We want a wheeled humanoid service robot for hotel lobbies, museums and showrooms. It greets people, guides them, hands things over and dances a bit. We're a small robot builder and sell through dealers, who unpack it, look after it and replace a bad joint themselves, so they need to get at things with hand tools. Plan on 100 a year. It's a premium product: looks and safety come before the last bit of cost. The tooling budget is small, so every dedicated tool needs a good case, and two fitters do all the assembly and testing.

It should stand 1,580 mm tall and weigh 62 kg. It has to fit through a 700 mm doorway, take a 1:12 ramp, and move at 1 m/s in any direction, sideways too, without turning first. It must lift 5 kg with both hands and hold it out 450 mm from the shoulders. I want hands that can reach around things and grip a bottle or a tray. It should bow, sway, and dip about 50 mm when it dances, and it should read as a body, not a post with arms. A working day is 12 hours on one charge, and the dealers' chargers give 42 V.

People will crowd round it, children included. No joint may close on a finger or a hand. It must see stairs in time to stop. The emergency stop has to be category 1 to IEC 60204-1, and after a stop the staff must be able to free someone who is caught, even if the computer is dead. It works indoors on hard floors, and no cables should show from the front.

The designer's answer:

**What the lobby asks of it**

Three cases size the robot: 2.5 kg in each hand on a straight arm, the body bent at knee and waist, and braking on a ramp. For the sums I take 66 kg in all, with 4.3 kg for each arm. Both are estimates.

**A base that can step sideways**

Two driven wheels with castors are simpler, but they must turn before they can move sideways. Four omnidirectional wheels need springing to stay on an uneven floor. Three always touch, so I use three 150 mm omni wheels on a 240 mm radius. At 900 degrees/s the rim runs at 15.7 × 0.075 = 1.18 m/s, which is also the sideways speed. A 1:12 ramp takes 66 × 9.81 / 12 = 54 N. Going forwards, the two front wheels share it at 2.3 N m each; sideways the rear one takes 2.7, against 6 N m rated.

One wheel is behind and two are in front. The support triangle then reaches 240 mm to the rear, where the bent knee carries the body, but only 120 mm to the front.

The deck is 8 mm steel, 540 mm across, which keeps weight low. Between the wheels sit three ball castors, 15.5 mm off the floor. The front one overhangs the front wheels by 130 mm, so the foot of a ramp needs 11 mm there. A robot that is pushed over meets a castor at about 15.5 / 130, or 7 degrees.

**One knee and a waist that bows**

A lifting column could dip, but it would look like a post. I use one knee with 440 mm from there to the waist. At 30 degrees the waist drops 440 × (1 − cos 30°) = 59 mm and moves 220 mm back. Waist pitch then brings the torso upright.

The knee's worst moment is estimated at 127 N m, and its drive is rated at 90. A 1,200 N gas spring lies in line with the straight knee, so it does nothing there. At 30 degrees it has a 34 mm lever and takes 41 N m, which leaves 86. That is only 4 under the rating, so the estimate must be confirmed by weighing the parts.

The leg is made of 8 mm aluminium plates with cross webs. Knee and waist pitch have a module on one side and a ball bearing on the other. Waist roll works through a crank and link. The crank is 46 mm long and the driven pin is 81 mm from the axis, so 45 N m becomes about 79 upright, and 75 at the worse end of the roll.

**Twenty joints from one family**

Seven axes in each arm let the elbow move while the hand stays put. Separate designs for every joint would swamp two fitters, so one layout in four diameters serves 20 joints: four of 110 mm, seven of 80, four of 65 and five of 48. That is 2,000 modules a year, enough to justify turned housings and fixed bench tools. Each holds a crossed-roller bearing, stepped planetary gears, a hollow-shaft motor, encoders and its own driver board.

- **Shoulder:** the load needs 2.5 × 9.81 × 0.53 = 13 N m and the arm about 10. That is 23 against 25 rated.
- **Elbow:** the grip is 315 mm away. Load and forearm need about 11 N m against 12.
- **Gearing:** the 110 motor gives 1.4 × 99.7 = 140 N m before losses, so its 90 N m rating allows for 36% loss. That must be measured.
- **Brakes:** at the shoulder 0.5 × 64 = 32 N m holds the 23. At the elbow 0.3 × 50 = 15 holds the 11.

Forearm twist and neck have no brakes, because their loads lie near their axes. Forearm twist and neck yaw have end stops 4 degrees past their ranges.

**A wrist thinner than a motor**

The forearm ends 43 mm wide, so even the 48 mm module won't fit. The wrist is a cross joint, worked by two 300 N screw actuators in the forearm. Load and hand need about 2.9 N m at the wrist, and it is rated at 5.

Each finger has one self-locking screw actuator, and a link curls its outer segment. At 1.2 N m and 78 mm the fingertip presses with 15 N. The thumb has three worm servos, so each hand has seven axes.

**Gaps at waist and knee**

A bellows at the waist would crease and could nip. Instead, the torso's ball turns over an inner ball, and their edges overlap. Behind the knee a drum, round about the knee's axis, passes the hood's rim at a near-constant gap. On the front rim a pressure-sensitive edge stops the knee and makes it open again.

**Which covers earn a mould**

Ten large covers are moulded in PC-ABS: two hoods, four skirts, two thigh covers and two flanks. They would fill a powder machine's bed many times over. Their walls are 2.5 mm, and 3.8 in the hoods, with draft on the faces that leave the tool. The smaller painted covers are printed in PA12, which needs no tool and allows undercuts. Visor and chest window are printed in resin.

The frame's plates are milled from 6061-T6. The slender brackets in arm, neck and waist are 7075-T6.

**Power, stopping and letting go**

Two 36 V, 20 Ah packs hold 1,440 Wh and reach 42 V when full. With a tenth kept back and a mean draw of 104 W, they last 1,296 / 104 = 12.5 hours.

The stop button has two channels. The controller brakes at 1 m/s², which takes 1.2 s from 1.18 m/s, and after 1.5 s a relay cuts the drives and the brakes fall in. Six tilted sensors look for stairs. Stopping from 1.18 m/s takes 0.70 m plus 0.12 m of delay, and they are estimated to see 0.83 m ahead of the first wheel.

A button behind the thigh feeds 24 V to the dead drives while it is held. Each driver recognises that voltage without the computer: hands open, wheels run free and the braked joints give way slowly.

**One trunk cable through the joints**

A 7 mm trunk with power and CAN runs up through the 11 mm tubes of the knee, waist yaw and waist pitch modules. It ends at a hub board in the back, from which thinner branches go through the arms and neck. A connector between waist yaw and pitch lets the body come off the leg.

**Building it, and opening it again**

Modules are built and tested on the bench. The deck gets its castors, lidar and contactors, then the shin, while it is still light enough to lie on its side. Wheels, batteries, thigh and gas spring follow, then waist, torso, arms and head, and the covers of leg and base last. The gas spring goes on without load, and a jack screw then squeezes it. Covers are held by ordinary screws, so a dealer can reach a module and unplug it at its rim and at the far end of its onward lead.

**Check against the brief**

- **Height 1,580 mm:** met.
- **Mass 62 kg:** missed. The parts add up to about 66 kg. Only a thinner steel deck would save that cheaply, at the cost of stability. Will 66 kg do for the buyer?
- **700 mm doorway:** met, 594 mm over the elbows.
- **1 m/s in any direction:** met by calculation; the wheels allow 1.18 sideways.
- **1:12 ramp:** clearance and torque are met, braking is to be tested. The centre of mass is an estimated 526 mm up and 104 mm inside the wheels. The slope takes 44 mm and full braking 54, which leaves 6, so it must drive more slowly and brake more gently there.
- **Indoors on hard floors:** grip is to be tested. Each wheel carries about 66 × 9.81 / 3 = 216 N against 600.
- **5 kg at 450 mm:** to be tested. It is within the arms' ratings at 530 mm of reach, but the shoulder has only 2 N m to spare, the elbow 1, and the gear losses aren't measured yet. In a full bow, arms and load alone put 46 + 23 = 69 N m on waist pitch, rated at 90; torso and head must be added, and the bow limited if the sum is higher. Straight arms and load move the centre of mass about 65 mm forwards. That leaves 39, but they also raise it to about 610 mm, where full braking takes 62, so the controller must draw them in before it drives.
- **Grip on a bottle or tray:** to be tested. The thumb tip can meet the palm before it is fully curled, so the hand board must limit its curl.
- **Bow, sway and 50 mm dip:** met: 40 degrees forwards, 20 to each side and 59 mm down. The axes can't all use their full range together. Fully bent and loaded it would tip past the castors, so the controller limits the combinations. A separate safety channel must watch the joint angles and stop the axes if that fails.
- **12 hours:** 12.5 calculated, to be tested. Dancing without a pause shortens it. Twelve hours take 12 × 104 / 0.9 = 1,387 of the 1,440 Wh, and ageing cells soon lose those 4%, so the packs must grow or the draw must fall.
- **42 V charging:** to be tested. The charging inlets feed the packs through diodes, whose voltage drop can cost a little of the full charge; if it does, MOSFETs must replace them.
- **No trapped fingers:** missed at elbow, armpit, knee and waist. At the elbow's full 120 degrees the scooped faces of upper arm and forearm close to within 1 degree, so the controller has to limit travel and force near people. A fixed stop must leave a finger's width between them, and an edge like the knee's must reopen the elbow; the lost bend has to be worked out. The widest gaps are estimated at 11 mm behind the knee and 10 at the waist, which lets a child's finger in, so the hood's rim needs a soft lip there. At the waist, 20 degrees of roll on a 91 mm radius bare about 30 mm of the inner ball, and the outer one's hem then closes on the thigh's rim. That rim needs a pressure-sensitive edge that turns the waist back, and the hem must pass it without tripping it. A hanging arm is about 240 − 43 − 170 = 27 mm from the flank and can swing 5 degrees further in, which can crush a hand, so its sleeve needs such an edge too. These and all other joints are to be tested.
- **Stairs:** to be tested. At 1.18 m/s the margin is only 10 to 20 mm, and forwards the wheels allow 1.18 / cos 30° = 1.36, which takes 1.06 m. The controller must therefore hold the robot to 1 m/s, which takes 0.50 + 0.10 = 0.60 m and leaves 0.23.
- **Category 1 stop:** designed in, to be proved on each robot.
- **Freeing a person:** to be tested. It needs charge in the packs, so the robot parks with a tenth left. The wrists' screws stay locked, so their drivers must also straighten them at 24 V.
- **No cables visible from the front:** missed at the hands. A thin ribbon loops past each thumb's joint, and a 3 mm lead crosses the open wrist at the rear and can show when the forearm turns. An elastic sleeve from forearm to thumb must cover both without hindering wrist or thumb.
- **Hand-tool service:** to be tested. The modules are held by screws, but knee and waist pitch also need a puller, because a bearing is pressed onto each one's stub.
- **Two fitters:** to be tested. At about 1,750 hours a year each, they have 35 hours for a robot and its 20 modules.
- **Tooling and unit cost:** not costed. The moulds are the largest risk, nine of them if the two side skirts share one, and the hoods' thin rims at the sides need a moulding trial. No mould may be ordered until it beats cast polyurethane covers on cost.

**Elbow and balance: not ready for guests**

Apart from the drawing in before it drives, none of these changes is in the model that follows. Its release waits for the elbow, the lip behind the knee, the edges at waist and armpits, the wrists' release, the thumbs' limit, the sum for waist pitch, the packs, the speed limit, both guards against tipping, the sleeves at the hands and the buyer's answer on the mass.

design.py (build123d, millimetres) builds the pieces and their assembly, and ends with product, the parts list, where each made piece names the folder of its shop programs. Its other words: bodies: what moves as one, the first standing still; joins: how the copies of a body hold; joints: a tree, each at 0 in the pose drawn; loops: pins that close a linkage; couples: gears, screws, belts and cables; rolls: how it runs on the floor; cables: drawn only; order: each copy with the way it comes from, and how far; show: about six seconds of the product at work; along: threaded on before the wire is fixed; yearly: how many are made in a year; spec: the ratings, loads, sizes and flows of such a product; drives: what moves each axis; tools: tool points with their payload. Part 1 of 5:

FILE: design.py
"""Wheeled humanoid service robot: three omni wheels, one knee, a three-axis waist and neck, two seven-axis arms and two seven-axis hands."""

import math
from bisect import bisect
from collections import defaultdict, namedtuple
from functools import cache
from itertools import accumulate

from build123d import *


# ---------------------------------------------------------------- axes (the robot faces -y; +x is its left)
HEIGHT = 1580
BASE_Y, WHEEL_CIRCLE_R, WHEEL_R, WHEEL_WIDTH = -20, 240, 75, 44
KNEE_Z, WAIST_Z, SHOULDER_Z, ELBOW_Z, WRIST_Z = 580, 1020, 1290, 1075, 850
ARM_X = 240
NECK_Y, NECK_Z = 12, 1424

# ---------------------------------------------------------------- skin: rows of (z, half width, y of the front, y of the back, fullness, y of the widest line)
WALL, SEAM, GAP = 2.5, 0.6, 2  # cover wall, joint between fixed covers, gap between moving ones
SKIRT_R, SKIRT_BOTTOM, SKIRT_TOP = 283, 23, 170
HOOD_WALL, HOOD_R, TORSO_WALL = 3.8, 268, 2
HOOD_ROWS = [(SKIRT_TOP - 30, HOOD_R + 8, BASE_Y - HOOD_R - 1, BASE_Y + HOOD_R + 8, 2), (SKIRT_TOP, HOOD_R, BASE_Y - HOOD_R, BASE_Y + HOOD_R, 2), (205, 252, -286, 232, 2), (250, 233, -281, 208, 2.1), (310, 214, -268, 180, 2.1),
             (367, 193, -244, 158, 1.9), (426, 164, -206, 138, 1.7), (480, 134, -166, 122, 1.6), (524, 118, -142, 115, 1.8), (556, 128, -130, 113, 2.1), (592, 137, -126, 113, 2.3),
             (660, 136, -125, 113, 2.4), (740, 134, -124, 113, 2.3), (850, 129, -122, 113, 2.3)]
KNEE_CAP_TOP, KNEE_SEAM_Z, KNEE_HOLLOW_Z = 814, 664, 548  # the slanted seam: in front, at the sides and, behind
THIGH_ROWS = [(606, 118, -92, 88, 2.6), (660, 126, -108, 93, 2.6), (725, 128, -113, 98, 2.6), (790, 125, -113, 101, 2.6), (846, 121, -111, 103, 2.5), (900, 115, -107, 103, 2.4),
              (936, 108, -102, 101, 2.3), (965, 99, -94, 93, 2.1), (985, 91, -88, 85, 2)]
BALL_R, BALL_WALL = 91, 2
TORSO_ROWS = [(WAIST_Z + 1, BALL_R, -BALL_R, BALL_R, 2), (1044, 98, -90, 93, 2.1), (1078, 116, -99, 101, 2.3), (1130, 131, -113, 112, 2.5), (1170, 141, -118, 115, 2.6), (1206, 153, -117, 115, 2.6),
              (1238, 170, -112, 111, 2.6), (1264, 184, -105, 104, 2.6), (1292, 187, -94, 94, 2.6), (1316, 186, -78, 83, 2.6, 4),
              (1333, 178, -58, 75, 2.6, 12), (1340, 162, -28, 72, 2.5, 26), (1345, 144, 8, 69, 2.5, 37), (1352, 115, 28, 66, 2.4, 46), (1360, 82, 38, 64, 2.3, 51)]
HEAD_ROWS = [(1348, 20, -66, -30, 2, -46), (1356, 34, -75, 0, 2.1, -36), (1372, 48, -82, 78, 2.2, -22), (1398, 61, -88, 114, 2.5, -8), (1440, 69, -92, 119, 2.5, 4), (1485, 74, -91, 117, 2.4, 10),
             (1520, 70, -84, 106, 2.3, 10), (1550, 55, -65, 85, 2.2, 10), (1570, 35, -38, 58, 2.1, 10), (HEIGHT, 12, -6, 26, 2, 10)]
FOREARM_ROWS = [(866, 21.5, -27, 27, 2.8), (880, 26, -30, 30, 2.6), (910, 35, -36, 36, 2.2), (940, 39, -39, 39, 2), (970, 41, -41, 41, 2), (1009, 42, -42, 42, 2)]


# ---------------------------------------------------------------- smooth bodies through rows of sections
def oval(z, half, front, back, n, mid):
    """The level outline at height z. n: 2 an ellipse, 3 full, 6 nearly square."""
    edges = []
    for deep in (front - mid, back - mid):
        turns = [k * math.pi / 400 for k in range(401)]
        fine = [Vector(half * math.copysign(abs(math.cos(t)) ** (2 / n), math.cos(t)), mid + deep * (abs(math.sin(t)) ** (2 / n) if 0 < k < 400 else 0), z) for k, t in enumerate(turns)]
        run = [0, *accumulate((b - a).length for a, b in zip(fine, fine[1:]))]
        spots = [(bisect(run, s := run[-1] * k / 12) - 1, s) for k in range(1, 12)]
        points = [fine[0], *(fine[i] + (fine[i + 1] - fine[i]) * ((s - run[i]) / (run[i + 1] - run[i])) for i, s in spots), fine[-1]]
        ways = [Vector(0, way * math.copysign(run[-1] / 12, deep), 0) for way in (1, -1)]
        edges.append(Edge.make_spline(points, ways, parameters=list(range(13)), scale=False))
    return Wire(edges)


def even(rows, mid=0):
    """Rows at even steps, on curves that pass through the given ones and never overshoot them."""
    rows = [(*r, mid)[:6] for r in rows]
    steps = [math.hypot(b[0] - a[0], max(abs(v - u) for u, v in zip(a[1:4], b[1:4]))) for a, b in zip(rows, rows[1:])]
    rates = [[(v - u) / h for u, v in zip(a, b)] for a, b, h in zip(rows, rows[1:], steps)]
    slopes = [rates[0], *([2 * p * q / (p + q) if p * q > 0 else 0 for p, q in zip(a, b)] for a, b in zip(rates, rates[1:])), rates[-1]]
    out, count = [], min(max(round(sum(steps) / 20), 12), 28)
    for i in range(count):
        s, k = i * sum(steps) / (count - 1), 0
        while k < len(steps) - 1 and s > steps[k]:
            s, k = s - steps[k], k + 1
        t, h = s / steps[k], steps[k]
        out.append([(1 + 2 * t) * (1 - t) ** 2 * a + t * (1 - t) ** 2 * h * p + t * t * (3 - 2 * t) * b + t * t * (t - 1) * h * q for a, b, p, q in zip(rows[k], rows[k + 1], slopes[k], slopes[k + 1])])
    return out


def inset(rows, wall):
    """The rows of the surface that lies wall inside (outside, if negative)."""
    out = []
    for k, row in enumerate(rows):
        a, b = rows[max(k - 1, 0)], rows[min(k + 1, len(rows) - 1)]
        slopes = [way * (b[i] - a[i]) / (b[0] - a[0]) for i, way in ((1, 1), (2, -1), (3, 1))]
        lift = math.sin(math.atan(sum(slopes) / 3))
        out.append([row[0] + wall * lift, *(row[i] - way * wall * (math.hypot(1, s) - s * lift) for i, way, s in zip((1, 2, 3), (1, -1, 1), slopes)), *row[4:]])
    return out


def body(rows, wall=0.0, mid=0):
    return Solid.make_loft([oval(*r) for r in inset(even(rows, mid), wall)])


# ---------------------------------------------------------------- sketches and plain solids
FRONT = Plane.XZ  # sketch (x, z); offset(d) lies at y = -d
SIDE = Plane.YZ  # sketch (y, z); offset(d) lies at x = d
X, Y, Z = Vector(1, 0, 0), Vector(0, 1, 0), Vector(0, 0, 1)
FAR = 1000


def polar(r, angle):
    return r * math.cos(math.radians(angle)), r * math.sin(math.radians(angle))


def circle_of(d, count, start=0):
    return [polar(d / 2, start + 360 * k / count) for k in range(count)]


def outline(points, plane=Plane.XY):
    """A sketch through points (u, v); (u, v, r) rounds that corner."""
    corners, edges = [], []
    for a, b, c in zip([points[-1], *points], points, [*points[1:], points[0]]):
        here, r = Vector(*b[:2]), (*b, 0)[2]
        back, on = (Vector(*a[:2]) - here).normalized(), (Vector(*c[:2]) - here).normalized()
        half = math.radians(back.get_angle(on)) / 2
        corners.append([here + back * (r / math.tan(half)), here + (back + on).normalized() * (r / math.sin(half) - r), here + on * (r / math.tan(half))] if r else [here])
    for corner, following in zip(corners, [*corners[1:], corners[0]]):
        if len(corner) == 3:
            edges.append(Edge.make_three_point_arc(*corner))
        if (corner[-1] - following[0]).length > 1e-6:
            edges.append(Edge.make_line(corner[-1], following[0]))
    return flat_face(edges, plane)


def belt(circles, plane=Plane.XY):
    """A sketch as a belt would lie anticlockwise round circles (u, v, r); a negative r is a hollow."""
    runs, edges = [], []
    for a, b in zip(circles, [*circles[1:], circles[0]]):
        way = math.atan2(b[1] - a[1], b[0] - a[0]) - math.asin((b[2] - a[2]) / math.dist(a[:2], b[:2]))
        runs.append((way, *(Vector(c[0] + c[2] * math.sin(way), c[1] - c[2] * math.cos(way)) for c in (a, b))))
    for c, before, after in zip(circles, [runs[-1], *runs], runs):
        if c[2]:
            middle = before[0] + ((after[0] - before[0]) % math.tau - math.tau * (c[2] < 0)) / 2
            edges.append(Edge.make_three_point_arc(before[2], (c[0] + c[2] * math.sin(middle), c[1] - c[2] * math.cos(middle)), after[1]))
        edges.append(Edge.make_line(after[1], after[2]))
    return flat_face(edges, plane)


def flat_face(edges, plane):
    face = Face(Wire(edges))
    return plane * (face if face.normal_at().Z > 0 else -face)


def mirrored(half):
    """A whole outline from its +u half."""
    return [*half, *((-p[0], *p[1:]) for p in reversed(half) if p[0])]


def half_section(points):
    """The sketch (r, z) of a round piece."""
    return outline(points, Plane.XZ)


def ring(bore, outside, z0, z1, edge=0):
    """The half section of a ring with broken edges."""
    a, b, z0, z1 = bore / 2, outside / 2, min(z0, z1), max(z0, z1)
    if not edge:
        return half_section([(a, z0), (b, z0), (b, z1), (a, z1)])
    inner = [(a + edge, z1), (a, z1 - edge), (a, z0 + edge), (a + edge, z0)] if bore else [(0, z1), (0, z0)]
    return half_section([(b - edge, z0), (b, z0 + edge), (b, z1 - edge), (b - edge, z1), *inner])


def rod(d, start, way, length):
    return Solid.make_cylinder(d / 2, length, Plane(start, z_dir=way))


def slab(xs, ys, zs):
    return Solid.make_box(*(max(v) - min(v) for v in (xs, ys, zs)), Plane((min(xs), min(ys), min(zs))))


def prism(face, way):
    return Solid.extrude(face, way)


def spun(points, at=Plane.XY):
    return at * Solid.revolve(half_section(points), 360, Axis.Z)


def beyond(point, normal):
    """All that lies on that side of a plane."""
    return Plane(point, z_dir=normal) * slab((-FAR, FAR), (-FAR, FAR), (0, FAR))


def cut(*solids):
    add(list(solids), mode=Mode.SUBTRACT)


def keep(solid):
    add(solid, mode=Mode.INTERSECT)


# ---------------------------------------------------------------- screws and holes (ISO 261, ISO 273 medium, ISO 4762, ISO 7380)
Thread = namedtuple("Thread", "pitch clear cap_d button_d button_h key")
METRIC = {2: Thread(0.4, 2.4, 3.8, 3.5, 1.1, 1.5), 2.5: Thread(0.45, 2.9, 4.5, 4.7, 1.4, 2), 3: Thread(0.5, 3.4, 5.5, 5.7, 1.65, 2.5), 4: Thread(0.7, 4.5, 7, 7.6, 2.2, 3),
          5: Thread(0.8, 5.5, 8.5, 9.5, 2.75, 4), 6: Thread(1, 6.6, 10, 10.5, 3.3, 5), 8: Thread(1.25, 9, 13, 14, 4.4, 6), 10: Thread(1.5, 10.5, 16, 17.5, 5.5, 8)}
TAPPERS = {2.2: (1.7, 4.2, 1.8), 2.9: (2.3, 5.5, 2.4), 3.5: (2.8, 6.6, 2.9)}  # pilot hole, head diameter, head height
SCREW_LENGTHS = (4, 5, 6, 8, 10, 12, 14, 16, 18, 20, 22, 25, 28, 30, 35, 40)
BALL_BEARINGS = {"608": (8, 22, 7), "6800": (10, 19, 5), "6801": (12, 21, 5), "6802": (15, 24, 5), "6803": (17, 26, 5), "6805": (25, 37, 7), "6902": (15, 28, 7)}
THREAD_DEPTH, DRILL_POINT = 2.5, 140  # blind threads, in diameters
LEAD_IN, PRESS, SLIP, SPIGOT_PLAY = 0.5, 0.02, 0.04, 0.1
FRAME_DOWEL = (4, 16)
DOWEL_TIGHT, DOWEL_SLIDING = FRAME_DOWEL[0] - PRESS, FRAME_DOWEL[0] + SLIP / 2
PIN_SPRING, PIN_PLAY = 0.08, 0.3  # a spring pin in nylon stays so much over its size; a hole that turns on it is so much wider


def tapped(m, start, way, depth=None):
    """A blind tapped hole with its run-out and drill point."""
    depth, core = depth or THREAD_DEPTH * m, (m - METRIC[m].pitch) / 2
    floor = depth + 2.5 * METRIC[m].pitch
    return spun([(0, 0), (m / 2, 0), (m / 2, depth), (core, depth), (core, floor), (0, floor + core / math.tan(math.radians(DRILL_POINT / 2)))], Plane(start, z_dir=way))


def dowel_hole(d, start, way):
    """A blind reamed hole for one of the frame's dowels."""
    depth = FRAME_DOWEL[1] / 2 + 2
    return spun([(0, 0), (d / 2, 0), (d / 2, depth), (0, depth + d / 2 / math.tan(math.radians(DRILL_POINT / 2)))], Plane(start, z_dir=way))


def seat(d, start, way, depth, through=0):
    """A bore with a lead-in, and a smaller hole behind it."""
    rest = [(through / 2, depth), (through / 2, depth + 6), (0, depth + 6)] if through else [(0, depth)]
    return spun([(0, 0), (d / 2 + LEAD_IN, 0), (d / 2, LEAD_IN), (d / 2, depth), *rest], Plane(start, z_dir=way))


def make_screw(standard, m, length):
    size = METRIC[m]
    d, h = (size.cap_d, m) if standard == "ISO4762" else (size.button_d, size.button_h)
    head = [(d / 2, 0.9 * h), (0.45 * d, h)] if standard == "ISO4762" else [(d / 2, 0.15 * h), (0.45 * d, 0.4 * h), (0.28 * d, h)]
    with BuildPart() as screw:
        revolve(half_section([(0, -length), (0.38 * m, -length), (m / 2, 0.12 * m - length), (m / 2, 0), (d / 2, 0), *head, (0, h)]), Axis.Z)
        with BuildSketch(Plane.XY.offset(h)):
            RegularPolygon(size.key / 2 * (1 if standard == "ISO4762" else 0.75), 6, major_radius=False)
        extrude(amount=-0.55 * h, mode=Mode.SUBTRACT)
    return screw.part


def make_tapping_screw(d, length):
    _, head, h = TAPPERS[d]
    with BuildPart() as screw:
        revolve(half_section([(0, -length), (0.1 * d, -length), (d / 2, 0.8 * d - length), (d / 2, 0), (head / 2, 0), (head / 2, 0.55 * h), (head / 3, h), (0, h)]), Axis.Z)
        with BuildSketch(Plane.XY.offset(h)):
            Rectangle(0.5 * head, 0.12 * head)
            Rectangle(0.12 * head, 0.5 * head)
        extrude(amount=-0.5 * h, mode=Mode.SUBTRACT)
    return screw.part


def make_ring(bore, outside, z0, z1, edge=0):
    """Pins, bearing rings, magnets and other plain bought rings."""
    with BuildPart() as piece:
        revolve(ring(bore, outside, z0, z1, edge), Axis.Z)
    return piece.part


def make_o_ring(bore, cord):
    with BuildPart() as seal:
        Torus((bore + cord) / 2, cord / 2)
    return seal.part


def bearing_split(number):
    bore, outside, _ = BALL_BEARINGS[number]
    return round(bore + 0.32 * (outside - bore), 1)


def frame(origin, z, x):
    return Plane(origin, x_dir=x, z_dir=z).location


def other_hand(part):
    with BuildPart() as piece:
        add(mirror(part, Plane.XZ, mode=Mode.PRIVATE))
    return piece.part


def screw_well(d, head, floor, way, grip, reach=200):
    """A screw's clearance hole through grip, and the well that its head sits in; the head looks along way."""
    return spun([(0, -grip), (d / 2, -grip), (d / 2, 0), (head / 2 + 0.4, 0), (head / 2 + 0.4, reach), (0, reach)], Plane(floor, z_dir=way))


def boss(d, x, z, y0, y1):
    """A screw boss along y."""
    return rod(d, (x, y0, z), Y if y1 > y0 else -Y, abs(y1 - y0))


# ---------------------------------------------------------------- mouldings
Shell = namedtuple("Shell", "skin room posts wells")  # the outer form, its hollow, what stands in that, and the holes that open outward
DRAFT, TUBE_FLOOR = 0.012, 3


def drafted(d, start, way, length):
    """A pin that grows along way."""
    return Solid.make_cone(d / 2, d / 2 + DRAFT * length, length, Plane(start, z_dir=way))


def screw_tube(clear, bore, face, way, length):
    """A post that stands on face, and the well in it for a screw that comes from outside."""
    well = spun([(0, 0), (clear / 2, 0), (clear / 2, TUBE_FLOOR), (bore / 2, TUBE_FLOOR), (bore / 2 + DRAFT * length, length), (0, length)], Plane(face, z_dir=way))
    return drafted(bore + 4, face, way, length), well


def half_join(face, side):
    """Where two halves are screwed together: the rear one reaches across with a tube, the front one has the boss."""
    if side > 0:
        return screw_tube(3.8, 10.5, face, Y, 140)
    pilot = TAPPERS[3.5][0] / 2
    return spun([(pilot + 0.05, 0), (3.4, 0), (3.4 + 50 * DRAFT, 50), (pilot + 0.05 - 50 * DRAFT, 50)], Plane(face, z_dir=-Y)), None


def half_shell(skin, room, mid_wall, screws):
    return Shell(skin, room, [post & mid_wall for post, _ in screws], [well for _, well in screws if well])


def moulding(shell):
    with BuildPart() as piece:
        add(shell.skin)
        cut(shell.room)
        if shell.posts:
            add(shell.posts)
        if shell.wells:
            cut(*shell.wells)
    return piece.part


# ================================================================ joint modules
# One layout in four diameters. z is the output's axis, z = 0 the housing's front shoulder; the cable notch looks along +x.
class Module:
    def __init__(self, **sizes):
        self.__dict__.update(sizes)
        self.spigot_d = self.lock_d + (4 if self.d < 60 else 5 if self.d < 100 else 7)
        self.flange_z = self.plate + math.ceil(2 * METRIC[self.m].button_h + 1) / 2  # the output's face
        self.roller_z = self.plate - self.lock  # front of the crossed-roller bearing
        self.gear_z = self.roller_z - self.roller[2]
        self.web_z, self.gear_d = self.gear_z - self.gear, self.roller[1] - 0.5  # the ring gear passes the bearing's seat freely
        self.row = (self.gear - self.disc - 2 * CHEEK - 3 * GEAR_PLAY) / 2  # width of each of the two rows of teeth
        self.sun_z = self.web_z + GEAR_PLAY + CHEEK + self.row
        self.drive_pins = circle_of(self.pins[1], 4, 45)
        self.room_z = self.web_z - 1 - BALL_BEARINGS[self.ball][2]
        self.shield_z = self.room_z - self.stator - 2
        self.brake_z = self.shield_z - 1 - BALL_BEARINGS[self.ball][2]
        self.magnet_z = self.brake_z - self.brake - 0.5
        self.board_z = self.magnet_z - MAGNET - ENCODER_GAP  # the board's front
        self.rear_z = self.board_z - BOARD - self.plugs
        self.end_z = self.rear_z - self.cap
        self.shield_d = self.stator_d + (1 if self.d < 60 else 2)
        self.rim_r = self.shield_d / 2 - 2.7
        self.bolts = circle_of(self.bolt_d, self.count, 180 / self.count)
        self.out_bolts = circle_of(self.out_d, self.count, 180 / self.count)
        self.board_bolts = circle_of(2 * self.rim_r, 2, 90)
        self.brake_bolts = circle_of(self.brake_d - 7, 2, 90)
        self.lead_at, self.brake_lead_at = polar(self.lead[1], LEAD_ANGLE), polar(self.brake_d / 2 + 1, BRAKE_LEAD_ANGLE)


MAGNET, ENCODER_GAP, BOARD, CAP_SPIGOT, PILOT, SQUEEZE = 1.5, 2.5, 1.6, 1, 2, 0.16
LEAD_ANGLE, BRAKE_LEAD_ANGLE, TONGUE_PLAY = 135, 225, 0.3
CLAMP = 0.4  # the crossed roller stands so far proud of the housing's step, so that the lock ring bears on it alone
ROLLER_PLAY, ROLLER_PRESS = 0.02, 0.01  # its thin rings pass any squeeze on to the rollers: the outer one slides into an H7 seat, the inner one sits lightly on the hubs
CHEEK, GEAR_PLAY, DRIVE_PIN, DRIVE_PIN_PLAY = 0.8, 0.3, 5, 0.2
# The rotor's ring has ten pole pairs, like the motor, so its field dies away within millimetres; the output's has one pair and lies in the plane of its own chip.
POLE_TRACK, POLE_GAP, OUTPUT_RING = 2, 1.7, (0.4, 2.1)  # the track's width; heights above the board
FLAT = 0.4  # depth of the flats on the rotor shaft that carry sun gear and brake hub
STUB, STUB_BEARING = 19.5, "6805"  # the largest module's cap carries the idler bearing of knee and waist
# pins: diameter and circle of the ring gear's drive pins; rings: outside of the rotor's and the output's encoder ring; lead: width and radius of the slot for the motor's leads
# plugs, legs: room in the notch over and under the board; grip: how far the incoming plug stands out of the housing; key: width and depth of the end shield's slot; core, wire: of the bus cable and of the motor
M110 = Module(d=110, bolt_d=100, m=5, count=8, plate=8, lock=6, lock_d=78, pitch=1, roller=(60, 76, 8), flange_d=67, pilot_d=30, out_d=48, dowel=5, cord=1.5, gear=18, disc=3, pins=(4, 69), ball="6803", tube=(13, 1),
              stator_d=85, stator=15, rotor_d=54, brake=9, brake_d=68, holds=1.5, brake_watts=11, rings=(44, 19), lead=(5, 38.5), plugs=8.9, legs=3, notch=29, grip=12, key=(29, 3), cap=4, cable=7, core=2.4, wire=2, torque=1.4, amps=9,
              grams=dict(roller=105, ring=105, output=165, carrier=120, sun=16, stator=330, rotor=110, brake=190))
M80 = Module(d=80, bolt_d=72, m=4, count=6, plate=6, lock=5, lock_d=58, pitch=1, roller=(40, 56, 8), flange_d=47, pilot_d=20, out_d=31, dowel=4, cord=1.5, gear=14, disc=2.5, pins=(3, 51), ball="6802", tube=(11, 1),
             stator_d=60, stator=13, rotor_d=36, brake=8, brake_d=46, holds=0.5, brake_watts=7, rings=(44, 17), lead=(5, 26), plugs=7.9, legs=0.5, notch=21, grip=2.5, key=(6, 2), cap=3, cable=4.5, core=1.3, wire=1.3, torque=0.6, amps=8.4,
             grams=dict(roller=70, ring=45, output=90, carrier=55, sun=4, stator=150, rotor=45, brake=70))
M65 = Module(d=65, bolt_d=58, m=3, count=6, plate=5, lock=5, lock_d=43, pitch=1, roller=(30, 41, 5), flange_d=35, pilot_d=15, out_d=23, dowel=3, cord=1, gear=13, disc=2.5, pins=(2.5, 37), ball="6801", tube=(8, 0.5),
             stator_d=50, stator=12, rotor_d=30, brake=7, brake_d=38, holds=0.3, brake_watts=5, rings=(36, 13), lead=(5, 22), plugs=5.9, legs=0.5, notch=14, grip=2.5, key=(6, 2), cap=3, cable=3.5, core=1.1, wire=1.1, torque=0.4, amps=2.4,
             grams=dict(roller=24, ring=24, output=46, carrier=26, sun=2, stator=90, rotor=30, brake=40))
M48 = Module(d=48, bolt_d=42.5, m=2.5, count=4, plate=4, lock=4, lock_d=33, pitch=0.75, roller=(20, 31, 5), flange_d=25, pilot_d=10, out_d=15, dowel=2, cord=1, gear=10, disc=2, pins=(2.5, 27), ball="6800", tube=(7, 0.5),
             stator_d=35, stator=9, rotor_d=21, brake=0, brake_d=0, rings=(25, 11), lead=(3.5, 16), plugs=6.4, legs=0.5, notch=14, grip=2.5, key=(6, 2), cap=2.5, cable=3, core=1.1, wire=1.1, torque=0.11, amps=1,
             grams=dict(roller=16, ring=13, output=18, carrier=9, sun=1, stator=38, rotor=11))

# Stepped planetary (Wolfrom) gears: each planet's large wheel runs between the sun and the fixed ring, and its small wheel drives the output ring.
Gearing = namedtuple("Gearing", "module sun large small planets")
GEARINGS = {(110, 100): Gearing(0.8, 34, 22, 21, 4), (110, 50): Gearing(0.8, 33, 22, 20, 5), (80, 64): Gearing(0.5, 38, 27, 25, 5), (80, 16): Gearing(0.5, 39, 26, 19, 5),
            (65, 50): Gearing(0.4, 37, 23, 21, 5), (48, 36): Gearing(0.3, 41, 19, 17, 5)}


def ring_teeth(g):
    """Of the fixed ring and of the output ring."""
    return g.sun + 2 * g.large, g.sun + g.large + g.small


def gear_ratio(g):
    fixed, output = ring_teeth(g)
    return (1 + fixed / g.sun) / (1 - fixed * g.small / (output * g.large))


def housing_land(s):
    """The length of the full diameter at each end, which holds the bolt circle."""
    return math.ceil(THREAD_DEPTH * s.m + 3 * METRIC[s.m].pitch + 2)


def make_housing(s):
    r, e, relief = s.d / 2, LEAD_IN, 2 * s.pitch
    ball_r, waist_r, land = (BALL_BEARINGS[s.ball][1] - PRESS / 2) / 2, s.shield_d / 2 + 2.5, housing_land(s)
    spigot_r, roller_r = (s.spigot_d - SPIGOT_PLAY) / 2, (s.roller[1] + ROLLER_PLAY) / 2
    with BuildPart() as housing:
        revolve(half_section([
            (s.lock_d / 2, s.plate), (spigot_r - e, s.plate), (spigot_r, s.plate - e), (spigot_r, 0), (r - e, 0), (r, -e),
            (r, -land), (waist_r, -land), (waist_r, s.rear_z + land), (r, s.rear_z + land), (r, s.rear_z + e), (r - e, s.rear_z),
            (s.shield_d / 2 + 0.5 + e, s.rear_z), (s.shield_d / 2 + 0.5, s.rear_z + e), (s.shield_d / 2 + 0.5, s.brake_z - e), (s.shield_d / 2, s.brake_z), (s.shield_d / 2, s.shield_z),
            (s.stator_d / 2 + 0.025, s.shield_z), (s.stator_d / 2 + 0.025, s.room_z - 1), (s.stator_d / 2 - 1, s.room_z - 1), (s.stator_d / 2 - 1, s.room_z),
            (ball_r + 0.3, s.room_z), (ball_r, s.room_z + 0.3), (ball_r, s.web_z - 1), (ball_r - 1.2, s.web_z - 1), (ball_r - 1.2, s.web_z),
            (s.gear_d / 2, s.web_z), (s.gear_d / 2, s.gear_z - 0.4), (roller_r, s.gear_z), (roller_r, s.roller_z - CLAMP),
            (s.lock_d / 2 + 0.2, s.roller_z - CLAMP), (s.lock_d / 2 + 0.2, s.roller_z + relief), (s.lock_d / 2, s.roller_z + relief)]), Axis.Z)
        cut(*(tapped(s.m, (*p, z), way) for p in s.bolts for z, way in ((0, -Z), (s.rear_z, Z))))
        cut(*(rod(s.pins[0], (*p, s.room_z), Z, s.web_z - s.room_z) for p in s.drive_pins))
        cut(slab((0, s.d), (-s.notch / 2, s.notch / 2), (s.rear_z, s.board_z + s.legs)))  # the board's tongue lies in it
    return housing.part


def make_lock_ring(s):
    """It goes on over the output flange, so the lead-in for the O-ring is at its rear."""
    bore_r, e, pin_r = seal_seat(s)[0] / 2 + (1 - SQUEEZE) * s.cord, LEAD_IN, 0.75 if s.d < 70 else 1
    blind = [(0, 0), (pin_r, 0), (pin_r, 2), (0, 2 + pin_r / math.tan(math.radians(DRILL_POINT / 2)))]
    with BuildPart() as lock:
        revolve(half_section([(bore_r + e, s.roller_z), (s.lock_d / 2 - e, s.roller_z), (s.lock_d / 2, s.roller_z + e), (s.lock_d / 2, s.plate), (bore_r, s.plate), (bore_r, s.roller_z + e)]), Axis.Z)
        cut(*(spun(blind, Plane((*p, s.plate), z_dir=-Z)) for p in circle_of((s.lock_d + s.flange_d) / 2, 2)))  # for a pin spanner
    return lock.part


def seal_seat(s):
    """Bore and z of the O-ring that keeps the grease in."""
    return s.flange_d - (2 if s.cord > 1 else 1), s.roller_z + s.lock / 2


def make_output_flange(s):
    r, e, hub_z, top = s.flange_d / 2, 0.3, s.roller_z - s.roller[2] / 2 + 0.5, s.flange_z + PILOT
    (groove_d, groove_z), groove = seal_seat(s), 0.75 * s.cord
    hub_r, pilot_r, bore_r = (s.roller[0] + ROLLER_PRESS) / 2, (s.pilot_d - SLIP) / 2, s.tube[0] / 2 + 0.025
    with BuildPart() as flange:
        revolve(half_section([
            (bore_r + e, hub_z), (hub_r - e, hub_z), (hub_r, hub_z + e), (hub_r, s.roller_z), (r - e, s.roller_z), (r, s.roller_z + e),
            (r, groove_z - groove), (groove_d / 2, groove_z - groove), (groove_d / 2, groove_z + groove), (r, groove_z + groove), (r, s.flange_z - e), (r - e, s.flange_z),
            (pilot_r, s.flange_z), (pilot_r, top - e), (pilot_r - e, top), (bore_r + 0.6, top), (bore_r, top - 0.6), (bore_r, hub_z + e)]), Axis.Z)
        with Locations(*s.out_bolts):
            Hole(METRIC[s.m].clear / 2)
        with Locations((s.out_d / 2, 0)):
            Hole(s.dowel / 2)
    return flange.part


def flat_x(s):
    return BALL_BEARINGS[s.ball][0] / 2 - FLAT


def make_rotor_shaft(s):
    bore_r, e = s.tube[0] / 2 + 0.5, 0.3
    seat_r, collar_r, end_r = (BALL_BEARINGS[s.ball][0] + PRESS / 2) / 2, bearing_split(s.ball) / 2 - 0.2, BALL_BEARINGS[s.ball][0] / 2 - 0.1
    front, rear = s.sun_z, s.magnet_z - MAGNET
    with BuildPart() as shaft:
        revolve(half_section([
            (bore_r, front), (seat_r - e, front), (seat_r, front - e), (seat_r, s.room_z), (collar_r - e, s.room_z), (collar_r, s.room_z - e), (collar_r, s.shield_z + e), (collar_r - e, s.shield_z),
            (seat_r, s.shield_z), (seat_r, s.magnet_z + 0.4), (end_r, s.magnet_z + 0.2), (end_r, rear + e), (end_r - e, rear), (bore_r, rear)]), Axis.Z)
        cut(slab((flat_x(s), s.d), (-s.d, s.d), (s.web_z + 1, front)))
        if s.brake:
            cut(slab((flat_x(s), s.d), (-s.d, s.d), (rear, s.brake_z - 0.5)))
    return shaft.part


def edge_slot(width, r, angle, zs):
    """Open to the rim, so that leads are laid in with their plug on."""
    return Rot(0, 0, angle) * prism(belt([(r, 0, width / 2), (r + 20, -width / 2, 0), (r + 20, width / 2, 0)], Plane.XY.offset(zs[0])), (zs[1] - zs[0]) * Z)


def make_end_shield(s):
    r, ball_r, e = (s.shield_d + 2 * PRESS) / 2, (BALL_BEARINGS[s.ball][1] - PRESS / 2) / 2, 0.3
    with BuildPart() as shield:
        revolve(half_section([
            (ball_r + e, s.shield_z), (r - LEAD_IN, s.shield_z), (r, s.shield_z - LEAD_IN), (r, s.board_z), (s.rim_r - 2.3, s.board_z), (s.rim_r - 2.3, s.brake_z),
            (ball_r - 1.2, s.brake_z), (ball_r - 1.2, s.brake_z + 1), (ball_r, s.brake_z + 1), (ball_r, s.shield_z - e)]), Axis.Z)
        cut(*(tapped(2, (*p, s.board_z), Z) for p in s.board_bolts))
        cut(edge_slot(*s.lead, LEAD_ANGLE, (s.board_z, s.shield_z)))
        cut(slab((0, s.d), (-s.key[0] / 2, s.key[0] / 2), (s.board_z, s.board_z + s.key[1])))  # the press tool's key lines it up with the housing's notch
        if s.brake:
            with Locations(*s.brake_bolts):
                Hole(2.5 / 2)
    return shield.part


def make_rear_cap(s):
    r, e, spigot_r = s.d / 2, LEAD_IN, (s.shield_d + 1 - SLIP) / 2
    stub_r, journal_z = (BALL_BEARINGS[STUB_BEARING][0] + PRESS / 2) / 2, s.end_z - STUB + BALL_BEARINGS[STUB_BEARING][2] + 1
    pilot_r = (s.pilot_d - SLIP) / 2
    if s is M110:
        back = [(pilot_r - 1, s.end_z), (pilot_r - 1, journal_z), (stub_r, journal_z), (stub_r, s.end_z - STUB + e), (stub_r - e, s.end_z - STUB), (0, s.end_z - STUB)]
    else:
        back = [(pilot_r, s.end_z), (pilot_r, s.end_z - PILOT + e), (pilot_r - e, s.end_z - PILOT), (0, s.end_z - PILOT)]
    with BuildPart() as cap:
        revolve(half_section([(0, s.rear_z), (spigot_r - 2, s.rear_z), (spigot_r - 2, s.rear_z + CAP_SPIGOT), (spigot_r - 0.3, s.rear_z + CAP_SPIGOT), (spigot_r, s.rear_z + CAP_SPIGOT - 0.3), (spigot_r, s.rear_z),
                              (r, s.rear_z), (r, s.end_z + e), (r - e, s.end_z), *back]), Axis.Z)
        with Locations(*s.bolts):
            Hole(METRIC[s.m].clear / 2)
    return cap.part


def make_cable_tube(s):
    """Turns with the output: it guides the cable and carries the output encoder's magnet."""
    return make_ring(s.tube[0] - 2 * s.tube[1], s.tube[0], s.board_z + OUTPUT_RING[0], s.flange_z - 1)


def board_bore(s):
    return s.tube[0] + 2


def make_cable_guide(s):
    """Stands still in the board's bore: the cores turn over its round lip, clear of the turning tube."""
    bore_r, r, rear = s.tube[0] / 2 - s.tube[1] - 0.3, (board_bore(s) - SLIP) / 2, s.board_z - BOARD
    with BuildPart() as guide:
        revolve(half_section([(bore_r, s.board_z, 0.3), (r, s.board_z), (r, rear), (r + 0.3, rear), (r + 0.3, rear - 0.6), (bore_r, rear - 0.6, 1.8)]), Axis.Z)
    return guide.part


def make_driver_board(s):
    """Its parts' side looks to the rear; the encoder chips are on its underside. Its tongue brings the inlet's mouth out to the housing's rim."""
    with BuildPart() as board:
        with BuildSketch() as face:
            Circle(s.shield_d / 2)
            Rectangle(s.d / 2, s.notch - 2 * TONGUE_PLAY, align=(Align.MIN, Align.CENTER))
            fillet(face.vertices().filter_by_position(Axis.X, 1, s.d), 0.8)
        extrude(amount=BOARD)
        Hole(board_bore(s) / 2)
        with Locations(*s.board_bolts):
            Hole(1.1)
        cut(edge_slot(*s.lead, -LEAD_ANGLE, (0, BOARD)))
        if s.brake:
            cut(edge_slot(2.5, math.hypot(*s.brake_lead_at), -BRAKE_LEAD_ANGLE, (0, BOARD)))
    return board.part


def hub_d(s):
    return BALL_BEARINGS[s.ball][0] + 3


def d_bore(s, low, high):
    """Slides over the rotor shaft and its flat, with room for retaining compound."""
    return rod(BALL_BEARINGS[s.ball][0] + PRESS / 2 + SLIP, (0, 0, low), Z, high - low) - beyond((flat_x(s) + SLIP / 2, 0, 0), (1, 0, 0))


def make_sun_gear(s, g):
    """Like the other wheels of the reducer, it is drawn to its pitch circle."""
    low = s.sun_z - s.row
    with BuildPart() as sun:
        revolve(ring(0, g.module * g.sun, low, s.sun_z, 0.3), Axis.Z)
        cut(d_bore(s, low, s.sun_z))
    return sun.part


def make_ring_gear(s, g):
    """Its four hardened pins pass the output's torque to the housing's web; the crossed roller holds its collar down."""
    pitch_r, r, e = g.module * ring_teeth(g)[0] / 2, (s.gear_d + PRESS) / 2, 0.3
    with BuildPart() as gear:
        revolve(half_section([(pitch_r, s.web_z), (r - e, s.web_z), (r, s.web_z + e), (r, s.gear_z), (r - 1, s.gear_z), (r - 1, s.sun_z), (pitch_r, s.sun_z)]), Axis.Z)
        pin_r = (s.pins[0] - DRIVE_PIN_PLAY) / 2  # the rim alone centres the gear; the pins are bedded in their holes with retaining compound
        add([spun([(0, 0), (pin_r, 0), (pin_r, DRIVE_PIN - e), (pin_r - e, DRIVE_PIN), (0, DRIVE_PIN)], Plane((*p, s.web_z), z_dir=-Z)) for p in s.drive_pins])
    return gear.part


def make_planet_carrier(s, g):
    low, circle = s.web_z + GEAR_PLAY, g.module * (g.sun + g.large)
    high = s.gear_z - s.disc - GEAR_PLAY
    with BuildPart() as carrier:
        for z in (low, high - CHEEK):
            revolve(ring(g.module * (g.sun + 4), g.module * (ring_teeth(g)[1] - 4), z, z + CHEEK), Axis.Z)
        large_r, small_r = ((g.module * teeth - GEAR_PLAY) / 2 for teeth in (g.large, g.small))
        add([spun([(0, low + CHEEK), (large_r, low + CHEEK), (large_r, s.sun_z), (small_r, s.sun_z), (small_r, high - CHEEK), (0, high - CHEEK)], Plane((*p, 0))) for p in circle_of(circle, g.planets)])
    return carrier.part


def make_output_gear(s, g):
    """The output flange is screwed to its hub, with the crossed roller's inner ring between them."""
    hub_z, floor_z, low = s.gear_z + s.roller[2] / 2, s.gear_z - s.disc, s.sun_z + GEAR_PLAY
    bore_r, hub_r, pitch_r, r = s.tube[0] / 2 + 0.5, (s.roller[0] + ROLLER_PRESS) / 2, g.module * ring_teeth(g)[1] / 2, s.gear_d / 2 - 1.5
    with BuildPart() as gear:
        revolve(half_section([(bore_r, floor_z), (pitch_r, floor_z), (pitch_r, low), (r, low), (r, s.gear_z - 0.5), (s.flange_d / 2, s.gear_z - 0.5), (s.flange_d / 2, s.gear_z),
                              (hub_r, s.gear_z), (hub_r, hub_z - 0.3), (hub_r - 0.3, hub_z), (bore_r, hub_z)]), Axis.Z)
        cut(*(rod(s.m, (*p, floor_z), Z, hub_z - floor_z) for p in s.out_bolts))
    return gear.part


def make_pole_wheel(s):
    bore_r, r, web_z, track_z = (BALL_BEARINGS[s.ball][0] - 0.15) / 2, s.rings[0] / 2, s.magnet_z - 0.7, s.board_z + POLE_GAP
    with BuildPart() as wheel:
        revolve(half_section([(bore_r, s.magnet_z), (r, s.magnet_z), (r, track_z), (r - POLE_TRACK, track_z), (r - POLE_TRACK, web_z), (bore_r + 1.5, web_z), (bore_r + 1.5, s.magnet_z - MAGNET), (bore_r, s.magnet_z - MAGNET)]), Axis.Z)
    return wheel.part


def make_stator(s):
    """Laminations between two potted winding heads."""
    top, bottom, r, bore_r = s.room_z - 1, s.shield_z + 1, s.stator_d / 2, s.rotor_d / 2 + 0.5
    with BuildPart() as stator:
        revolve(half_section([(bore_r + 1, top), (r - 0.3, top), (r, top - 0.3), (r, bottom + 2), (r - 1, bottom + 2), (r - 1, bottom), (bore_r + 1, bottom), (bore_r + 1, bottom + 2), (bore_r, bottom + 2), (bore_r, top - 2), (bore_r + 1, top - 2)]), Axis.Z)
    return stator.part


def make_brake_body(s):
    """Counter plate, armature, springs and coil."""
    rear, hub_r, r, room_r = s.brake_z - s.brake, hub_d(s) / 2 + 0.5, s.brake_d / 2, s.brake_d / 2 - 5.5
    with BuildPart() as brake:
        revolve(half_section([(hub_r, s.brake_z), (r, s.brake_z), (r, rear), (hub_r, rear), (hub_r, s.brake_z - 2.2), (room_r, s.brake_z - 2.2), (room_r, s.brake_z - 0.8), (hub_r, s.brake_z - 0.8)]), Axis.Z)
        cut(*(screw_well(METRIC[2.5].clear, METRIC[2.5].cap_d, (*p, s.brake_z - 3), -Z, 3) for p in s.brake_bolts))
    return brake.part


def make_brake_disc(s):
    # Only the hub is bonded to the shaft; the lined disc slides on the hub's splines, and is drawn in one with it
    hub_r, r, low, high = hub_d(s) / 2, s.brake_d / 2 - 6, s.brake_z - s.brake + 1, s.brake_z - 0.9
    with BuildPart() as disc:
        revolve(half_section([(0, high), (r, high), (r, s.brake_z - 2.1), (hub_r, s.brake_z - 2.1), (hub_r, low), (0, low)]), Axis.Z)
        cut(d_bore(s, low, high))
    return disc.part


def module_holes(s, at, thickness):
    """In a bracket that a module's front is screwed to; at is the module's place."""
    return [at * tool for tool in (seat(s.spigot_d, (0, 0, 0), Z, thickness), *(rod(METRIC[s.m].clear, (*p, 0), Z, thickness) for p in s.bolts))]


def rear_holes(s, at, thickness):
    """In a bracket that a module's rear is screwed to."""
    pilot = s.pilot_d - 2 * (s is M110)
    return [at * tool for tool in (seat(pilot, (0, 0, s.end_z), -Z, thickness), *(rod(METRIC[s.m].clear, (*p, s.end_z), -Z, thickness) for p in s.bolts))]


def output_holes(s, at, thickness, dowels=1):
    """In a bracket that is screwed to a module's output: pilot, bolt circle and dowel (two places, if it serves both arms)."""
    return [at * tool for tool in (seat(s.pilot_d, (0, 0, s.flange_z), Z, thickness), *(rod(s.dowel + 0.05, (*p, s.flange_z), Z, thickness) for p in circle_of(s.out_d, dowels)),
                                   *(rod(METRIC[s.m].clear, (*p, s.flange_z), Z, thickness) for p in s.out_bolts))]


# End stops of forearm twist and neck yaw, which have no brake and could be turned right round by hand: two pins in the bracket meet two screw heads on the housing's shoulder
FOREARM_TURN, NECK_TURN, OVERRUN = 90, 70, 4  # degrees to each side, and on to the stop
STOP_PIN, STOP_PIN_Z, STOP_EAR_R, STOP_SCREWS = (FRAME_DOWEL[0], 12), 0.5, 4.25, M48.bolts[:2]


def stop_pins(turn):
    """Their places in the module's frame, to both sides of -y."""
    touch = 2 * math.degrees(math.asin((STOP_PIN[0] + METRIC[M48.m].cap_d) / 2 / M48.bolt_d))
    x, y = polar(M48.bolt_d / 2, 180 / M48.count - touch - OVERRUN - turn)
    return [(-x, y), (x, y)]


def stop_holes(turn, at, thickness):
    return [at * rod(DOWEL_TIGHT, (*p, M48.flange_z), Z, thickness) for p in stop_pins(turn)]


# ================================================================ base and leg
BASE = Pos(0, BASE_Y, 0)
PLATE, PLATE_R, PLATE_Z = 8, 270, 25
DECK_Z = PLATE_Z + PLATE
WHEEL_ANGLES, BATTERY_ANGLES = (90, 210, 330), (30, 150)  # one wheel behind, two in front
WHEEL_SHOULDER_R = WHEEL_CIRCLE_R - WHEEL_WIDTH / 2 - M80.flange_z
WHEEL_BOLTS = [(x, z) for x in (-53, 53) for z in (-9, -23)]  # in the wheel module's frame, whose y is up
WHEEL_FOOT = 16
ROLLERS, ROLLER_R, ROLLER_LENGTH, ROLLER_ROW = 6, 11.5, 36, 10.5
BATTERY, BATTERY_R, BATTERY_EAR = (85, 150, 200), 172, 4
TRAY, TRAY_RADIUS, TRAY_HIGH, TRAY_FLOOR = 2, 2, 90, BATTERY[0] / 2 + 0.5  # sheet, inside radius, wall, half of the flat floor
TRAY_SIDE = [(92, 0), (92, 12), (70, TRAY_HIGH)]
BATTERY_BOLTS = [(x, y) for x in (-25, 25) for y in (-82, 82)]
LIDAR_Y, LIDAR_BOLTS = -215, circle_of(56, 4, 45)
CONTACTORS_Y, CONTACTOR, CONTACTOR_BOLTS = (-75, -8), (36, 42, 44), [(0, -27), (0, 27)]
RELAY_Y, RELAY, RELAY_BOLTS = 50, (58, 23, 90), [(-34, 0), (34, 0)]
CASTOR_ANGLES, CASTOR_R = (30, 150, 270), 250  # between the wheels, 15.5 off the floor: they clear a 13 mm sill and the foot of a 1:12 ramp
CASTOR_BALL, CASTOR_D, CASTOR_FLANGE, CASTOR_HIGH, CASTOR_DEEP = 15, 24, 31, 9.5, 12  # a flanged ball transfer unit, let into the deck
CLIFF_ANGLES, CLIFF_Z, CLIFF_TILT = {"front": (240, 300), "left": (0,), "rear": (60, 120), "right": (180,)}, 130, 35  # each sees 60 degrees round, and from 5 to 65 degrees down
CLIFF_D, CLIFF_LENGTH, CLIFF_SEAT = 12, 8, Pos(0, -3, 4.5) * Rot(CLIFF_TILT, 0, 0)
SKIRTS = {"front": (270, (235, 305)), "left": (0, (352, 38)), "rear": (90, (55, 125)), "right": (180, (142, 188))}  # angles of the middle and of the screws
SKIRT_BOLT_Z, SKIRT_LIP_R, SONAR_Z, SONAR_D = PLATE_Z + PLATE / 2, 246, 105, 16
SONAR_ANGLES = {"front": (245, 270, 295), "left": (0,), "rear": (65, 115), "right": (180,)}
CONTACT_ANGLES, CONTACT_Z = (70, 110), 70
KEY_ANGLE, CHARGER_ANGLE, KEY_Z, PANEL_HOLE = 125, 55, 90, 22.3
HOOD_BOLT_X, HOOD_BOLT_Z, HOOD_PAD_Y, HOOD_JOINS = 70, 182, 237.5, [(x, -50, 490) for x in (-106, 106)]
PAST_SEAM = 14  # for its draft, a half has its widest line this far past the seam
SHIN_X = -M110.end_z / 2  # inner faces of the shin plates
THIGH_X = SHIN_X + M110.flange_z
SHIN_FEET, SHIN_WEB_Y, SHIN_WEB_Z = (-115, -70, -25, 20, 65), (-52, 44), (170, 450)
SHIN_WEB_BOLTS, SHIN_DOWEL_Y = (185, 268, 352, 435), {1: -92, -1: 42}
POWER_BOARD, POWER_BOARD_Z, STANDOFF = (72, 170), 290, 8

POWER_PLUGS = {"pack 1": (22, -62), "pack 2": (-22, -62), "contactors": (0, -76), "pack data 1": (28, -47), "pack data 2": (-28, -47), "coil 1": (8, -44), "coil 2": (-8, -44), "dock": (27, -36), "charger": (27, -25), "key": (-28, -38),
               "wheel 1": (-27, 12), "wheel 2": (-27, 29), "wheel 3": (27, 29), "safety relay": (16, 50), "trunk signals": (-22, 52), "trunk": (-18, 66), "controller": (12, 69), "release": (27, -13)}
CONTROLLER, CONTROLLER_BOLTS = (54, 96, 24), [(x, z) for x in (-31.5, 31.5) for z in (-55.5, 55.5)]
YAW_Z, THIGH_HALF, YAW_HALF, YAW_DOWEL_Y = 902, 45, 58, 40
THIGH_WEB_Y, THIGH_WEB_Z, THIGH_WEB_BOLTS, YAW_PLATE_BOLTS = -38, (660, 810), (675, 735, 795), (-51, -29, 29, 51)
THIGH_COVER_Z, THIGH_JOINS, DRUM_BOLTS = (700, 860), [(way * x, -50, z) for x, z in ((108, 700), (92, 900)) for way in (-1, 1)], [(22, KNEE_Z + 60), (22, KNEE_Z + 85)]
DRUM_R, DRUM_HALF, DRUM_TOP, DRUM_MOUTH = 111, 120, KNEE_Z + 28, (110, 85)  # the knee drum is cut from an ellipsoid; half axes of the opening in its ledge
DRUM_SIDE = [(20, DRUM_TOP), (20, KNEE_Z + 22, 5), (70, KNEE_Z - 27, 60), (DRUM_R, KNEE_Z - 39), (DRUM_R, DRUM_TOP)]  # its lower edge stays under the hood's rim
DRUM_ARM = [(62, KNEE_Z + 2), (76, DRUM_TOP), (32, KNEE_Z + 92, 5), (15, KNEE_Z + 92, 5), (15, KNEE_Z + 50, 5)]
GAS_BALL, GAS_REACH, GAS_THREAD = 16, 16, 20  # ball stud DIN 71803 C16, M10
GAS_X, GAS_FOOT_Z, GAS_HEAD_Z = -THIGH_X - PLATE - GAS_REACH, 335, 672  # in line with the knee when it is straight
GAS_STROKE, GAS_RESERVE = 20, 5  # the reserve is left with the knee straight; bending takes 9 of the rest
GAS_PAD, GAS_PAD_BOLTS, GAS_SLIDE = (50, 56), (-19, 19), 8  # the pad's height and width; it slides down so far for fitting
JACK_SCREW = 25
JACK_HIGH = JACK_SCREW - GAS_SLIDE
JACK_Z = GAS_FOOT_Z - GAS_PAD[0] / 2 - GAS_SLIDE - JACK_HIGH / 2
KNEE_EDGE_D, KNEE_EDGE_END = 8, 0.11  # the safety edge's bulb; it leaves this share of the seam's length free at each end
THIGH_CREASE = [(104, 600), (113, 725), (110, 790), (106, 846), (100, 900), (93, 936), (78, 990)]  # x and z of the groove down each side of the front cover
RELEASE_SEAT, RELEASE_PANEL = frame((0, 103, 875), Y, X), WALL + 0.3  # its nut bears on the curved wall with its rim
CLIP_R, CLIP_REACH = M110.cable / 2 + 1.2, 11  # the trunk's clips: their eye, and from there to the screw
SHIN_CLIP, THIGH_CLIP = frame((-26, SHIN_WEB_Y[0] - PLATE / 2, 440), -Y, X), frame((THIGH_X + PLATE, 0, 674), X, -Y)
KNEE = frame((SHIN_X, 0, KNEE_Z), X, -Z)
WAIST_YAW = frame((0, 0, YAW_Z), Z, Y)


def wheel_place(angle):
    return BASE * Rot(0, 0, angle) * frame((WHEEL_SHOULDER_R, 0, WHEEL_R), X, Y)


def battery_place(angle):
    return BASE * Rot(0, 0, angle) * Pos(BATTERY_R, 0, DECK_Z)


def deck_spot(angle, r, z):
    return BASE * Rot(0, 0, angle) * Pos(r, 0, z)


def board_holes(size):
    return [(x * (size[0] / 2 - 4.5), y * (size[1] / 2 - 4.5)) for x in (-1, 1) for y in ((-1, 1) if size[1] < 150 else (-1, 0, 1))]


def make_base_plate():
    """Steel: it is stiff under the leg, and keeps the weight low."""
    well_r = WHEEL_SHOULDER_R + M80.plate + 0.5
    with BuildPart() as plate:
        with BuildSketch(Plane((0, BASE_Y, PLATE_Z))):
            Circle(PLATE_R)
            for angle in WHEEL_ANGLES:
                add(outline([(well_r, -68, 8), (300, -68), (300, 68), (well_r, 68, 8)]).rotate(Axis.Z, angle), mode=Mode.SUBTRACT)
                add(outline([(105, -32, 10), (175, -32, 10), (175, 32, 10), (105, 32, 10)]).rotate(Axis.Z, angle), mode=Mode.SUBTRACT)
            for angle in BATTERY_ANGLES:
                add(outline([(145, -55, 10), (200, -55, 10), (200, 55, 10), (145, 55, 10)]).rotate(Axis.Z, angle), mode=Mode.SUBTRACT)
        extrude(amount=PLATE)
        cut(*(wheel_place(a) * rod(6, (x, PLATE_Z - WHEEL_R, z), Y, PLATE) for a in WHEEL_ANGLES for x, z in WHEEL_BOLTS),
            *(battery_place(a) * rod(5, (*p, 0), -Z, PLATE) for a in BATTERY_ANGLES for p in BATTERY_BOLTS),
            *(rod(METRIC[5].clear, (side * (SHIN_X + PLATE / 2), y, PLATE_Z), Z, PLATE) for side in (-1, 1) for y in SHIN_FEET),
            *(rod(METRIC[3].clear, (x, LIDAR_Y + y, PLATE_Z), Z, PLATE) for x, y in LIDAR_BOLTS),
            *(rod(DOWEL_TIGHT, (side * (SHIN_X + PLATE / 2), y, PLATE_Z), Z, PLATE) for side, y in SHIN_DOWEL_Y.items()),
            *(rod(4, (x, at + y, PLATE_Z), Z, PLATE) for at in CONTACTORS_Y for x, y in CONTACTOR_BOLTS), *(rod(4, (x, RELAY_Y + y, PLATE_Z), Z, PLATE) for x, y in RELAY_BOLTS),
            *(deck_spot(a, CASTOR_R, PLATE_Z) * rod(CASTOR_D + 0.3, (0, 0, 0), Z, PLATE) for a in CASTOR_ANGLES),
            *(skirt_spot(a, SKIRT_BOLT_Z, PLATE_R) * tapped(4, (0, 0, 0), -Z) for _, angles in SKIRTS.values() for a in angles))
    return plate.part


def make_castor():
    """Its ball turns freely in its cup, and its flange bears on the deck's underside, which is z = 0."""
    r, flange_r, ball_r = CASTOR_D / 2, CASTOR_FLANGE / 2, CASTOR_BALL / 2
    with BuildPart() as castor:
        revolve(half_section([(0, CASTOR_DEEP), (r, CASTOR_DEEP, 3), (r, 0), (flange_r, 0), (flange_r, -2.5, 1), (r, -2.5), (ball_r + 0.5, 4.5 - CASTOR_HIGH), (0, 4.5 - CASTOR_HIGH)]), Axis.Z)
        with Locations((0, 0, ball_r - CASTOR_HIGH)):
            Sphere(ball_r)
    return castor.part


def make_wheel_bracket():
    floor = DECK_Z - WHEEL_R
    with BuildPart() as bracket:
        extrude(belt([(-62, floor, 0), (62, floor, 0), (62, floor + WHEEL_FOOT, 0), (0, 0, 43), (-62, floor + WHEEL_FOOT, 0)]), M80.plate)
        add([slab((side * 44, side * 62), (floor, floor + WHEEL_FOOT), (-30, 0)) for side in (-1, 1)])
        cut(*module_holes(M80, Pos(), M80.plate), *(rod(METRIC[6].clear, (x, floor, z), Y, WHEEL_FOOT) for x, z in WHEEL_BOLTS))
    return bracket.part


def roller_places():
    return [Pos(0, 0, M80.flange_z + WHEEL_WIDTH / 2 + row * ROLLER_ROW) * Rot(0, 0, 360 / ROLLERS * (k + (row < 0) / 2)) * frame((0, ROLLER_R - WHEEL_R, 0), X, Y) for row in (1, -1) for k in range(ROLLERS)]


def make_roller():
    end_r = math.sqrt(WHEEL_R ** 2 - (ROLLER_LENGTH / 2) ** 2) - WHEEL_R + ROLLER_R
    with BuildPart() as roller:
        with BuildSketch(Plane.XZ):
            with BuildLine():
                ThreePointArc((end_r, -ROLLER_LENGTH / 2), (ROLLER_R, 0), (end_r, ROLLER_LENGTH / 2))
                Polyline((end_r, ROLLER_LENGTH / 2), (3, ROLLER_LENGTH / 2), (3, -ROLLER_LENGTH / 2), (end_r, -ROLLER_LENGTH / 2))
            make_face()
        revolve(axis=Axis.Z)
    return roller.part


def make_wheel_hub():
    near, far = M80.flange_z, M80.flange_z + WHEEL_WIDTH
    with BuildPart() as hub:
        revolve(half_section([(0, near), (30, near), (36, near + 5), (71, near + 5), (71, far - 5), (44, far - 5), (40, near + 8), (0, near + 8)]), Axis.Z)
        cut(*(place * rod(2 * ROLLER_R + 1, (0, 0, -ROLLER_LENGTH / 2 - 0.3), Z, ROLLER_LENGTH + 0.6) for place in roller_places()))
        add([place * rod(6, (0, 0, -ROLLER_LENGTH / 2 - 1), Z, ROLLER_LENGTH + 2) for place in roller_places()])
        cut(*output_holes(M80, Pos(), 8))
    return hub.part


def make_battery():
    deep, wide, high = BATTERY
    with BuildPart() as pack:
        Box(deep, wide, high, align=(Align.CENTER, Align.CENTER, Align.MIN))
        fillet(pack.edges().filter_by(Axis.Z), 8)
        add(slab((-33, 33), (-wide / 2 - 14, wide / 2 + 14), (0, BATTERY_EAR)))
        add(slab((-deep / 2 + 4, -deep / 2 + 20), (-12, 12), (high, high + 8)))  # its socket
        with Locations(*BATTERY_BOLTS):
            Hole(METRIC[5].clear / 2)
    return pack.part


def make_battery_tray():
    """A channel that guides the pack down onto its screws."""
    half = TRAY_FLOOR + TRAY_RADIUS
    with BuildPart() as tray:
        channel = [(half + TRAY, 0, TRAY_RADIUS + TRAY), (half + TRAY, TRAY_HIGH), (half, TRAY_HIGH), (half, TRAY, TRAY_RADIUS)]
        extrude(outline(mirrored(channel), FRONT), TRAY_SIDE[0][0], both=True)
        keep(prism(outline(mirrored(TRAY_SIDE), SIDE.offset(-60)), 120 * X))
        with Locations(*BATTERY_BOLTS):
            Hole(METRIC[5].clear / 2)
    return tray.part


def make_lidar():
    with BuildPart() as lidar:
        revolve(half_section([(0, 0), (35, 0), (35, 24), (30, 26), (30, 50, 4), (0, 50)]), Axis.Z)
        cut(*(rod(3, (*p, 0), Z, 9) for p in LIDAR_BOLTS))
    return lidar.part


def make_boxed_unit(size, bolts, m, ear=3):
    """A bought box on a foot plate that its screws pass."""
    with BuildPart() as unit:
        Box(*size, align=(Align.CENTER, Align.CENTER, Align.MIN))
        fillet(unit.edges().filter_by(Axis.Z), 3)
        reach = [max(abs(p[k]) for p in bolts) + 1.3 * m for k in (0, 1)]
        add(slab((-reach[0], reach[0]), (-reach[1], reach[1]), (0, ear)))
        with Locations(*bolts):
            Hole(METRIC[m].clear / 2)
    return unit.part


def make_plug_in(d, head_d, head, length):
    """A sensor or contact that is bonded into a round hole up to its collar."""
    with BuildPart() as unit:
        revolve(half_section([(0, -length), (d / 2 - 0.5, -length), (d / 2, 0.5 - length), (d / 2, 0), (head_d / 2, 0), (head_d / 2, head, head / 2), (0, head)]), Axis.Z)
    return unit.part


def skirt_spot(angle, z, r=SKIRT_R):
    return BASE * Rot(0, 0, angle) * frame((r, 0, z), X, Y)


def skirt_frame(which):
    return BASE * Rot(0, 0, SKIRTS[which][0] - 90)


def quarter():
    """The sector about +y that one skirt fills."""
    return prism(outline([(0, SEAM * 0.7), (400, 400 + SEAM * 0.7), (-400, 400 + SEAM * 0.7)], Plane.XY.offset(SKIRT_BOTTOM)), 300 * Z)
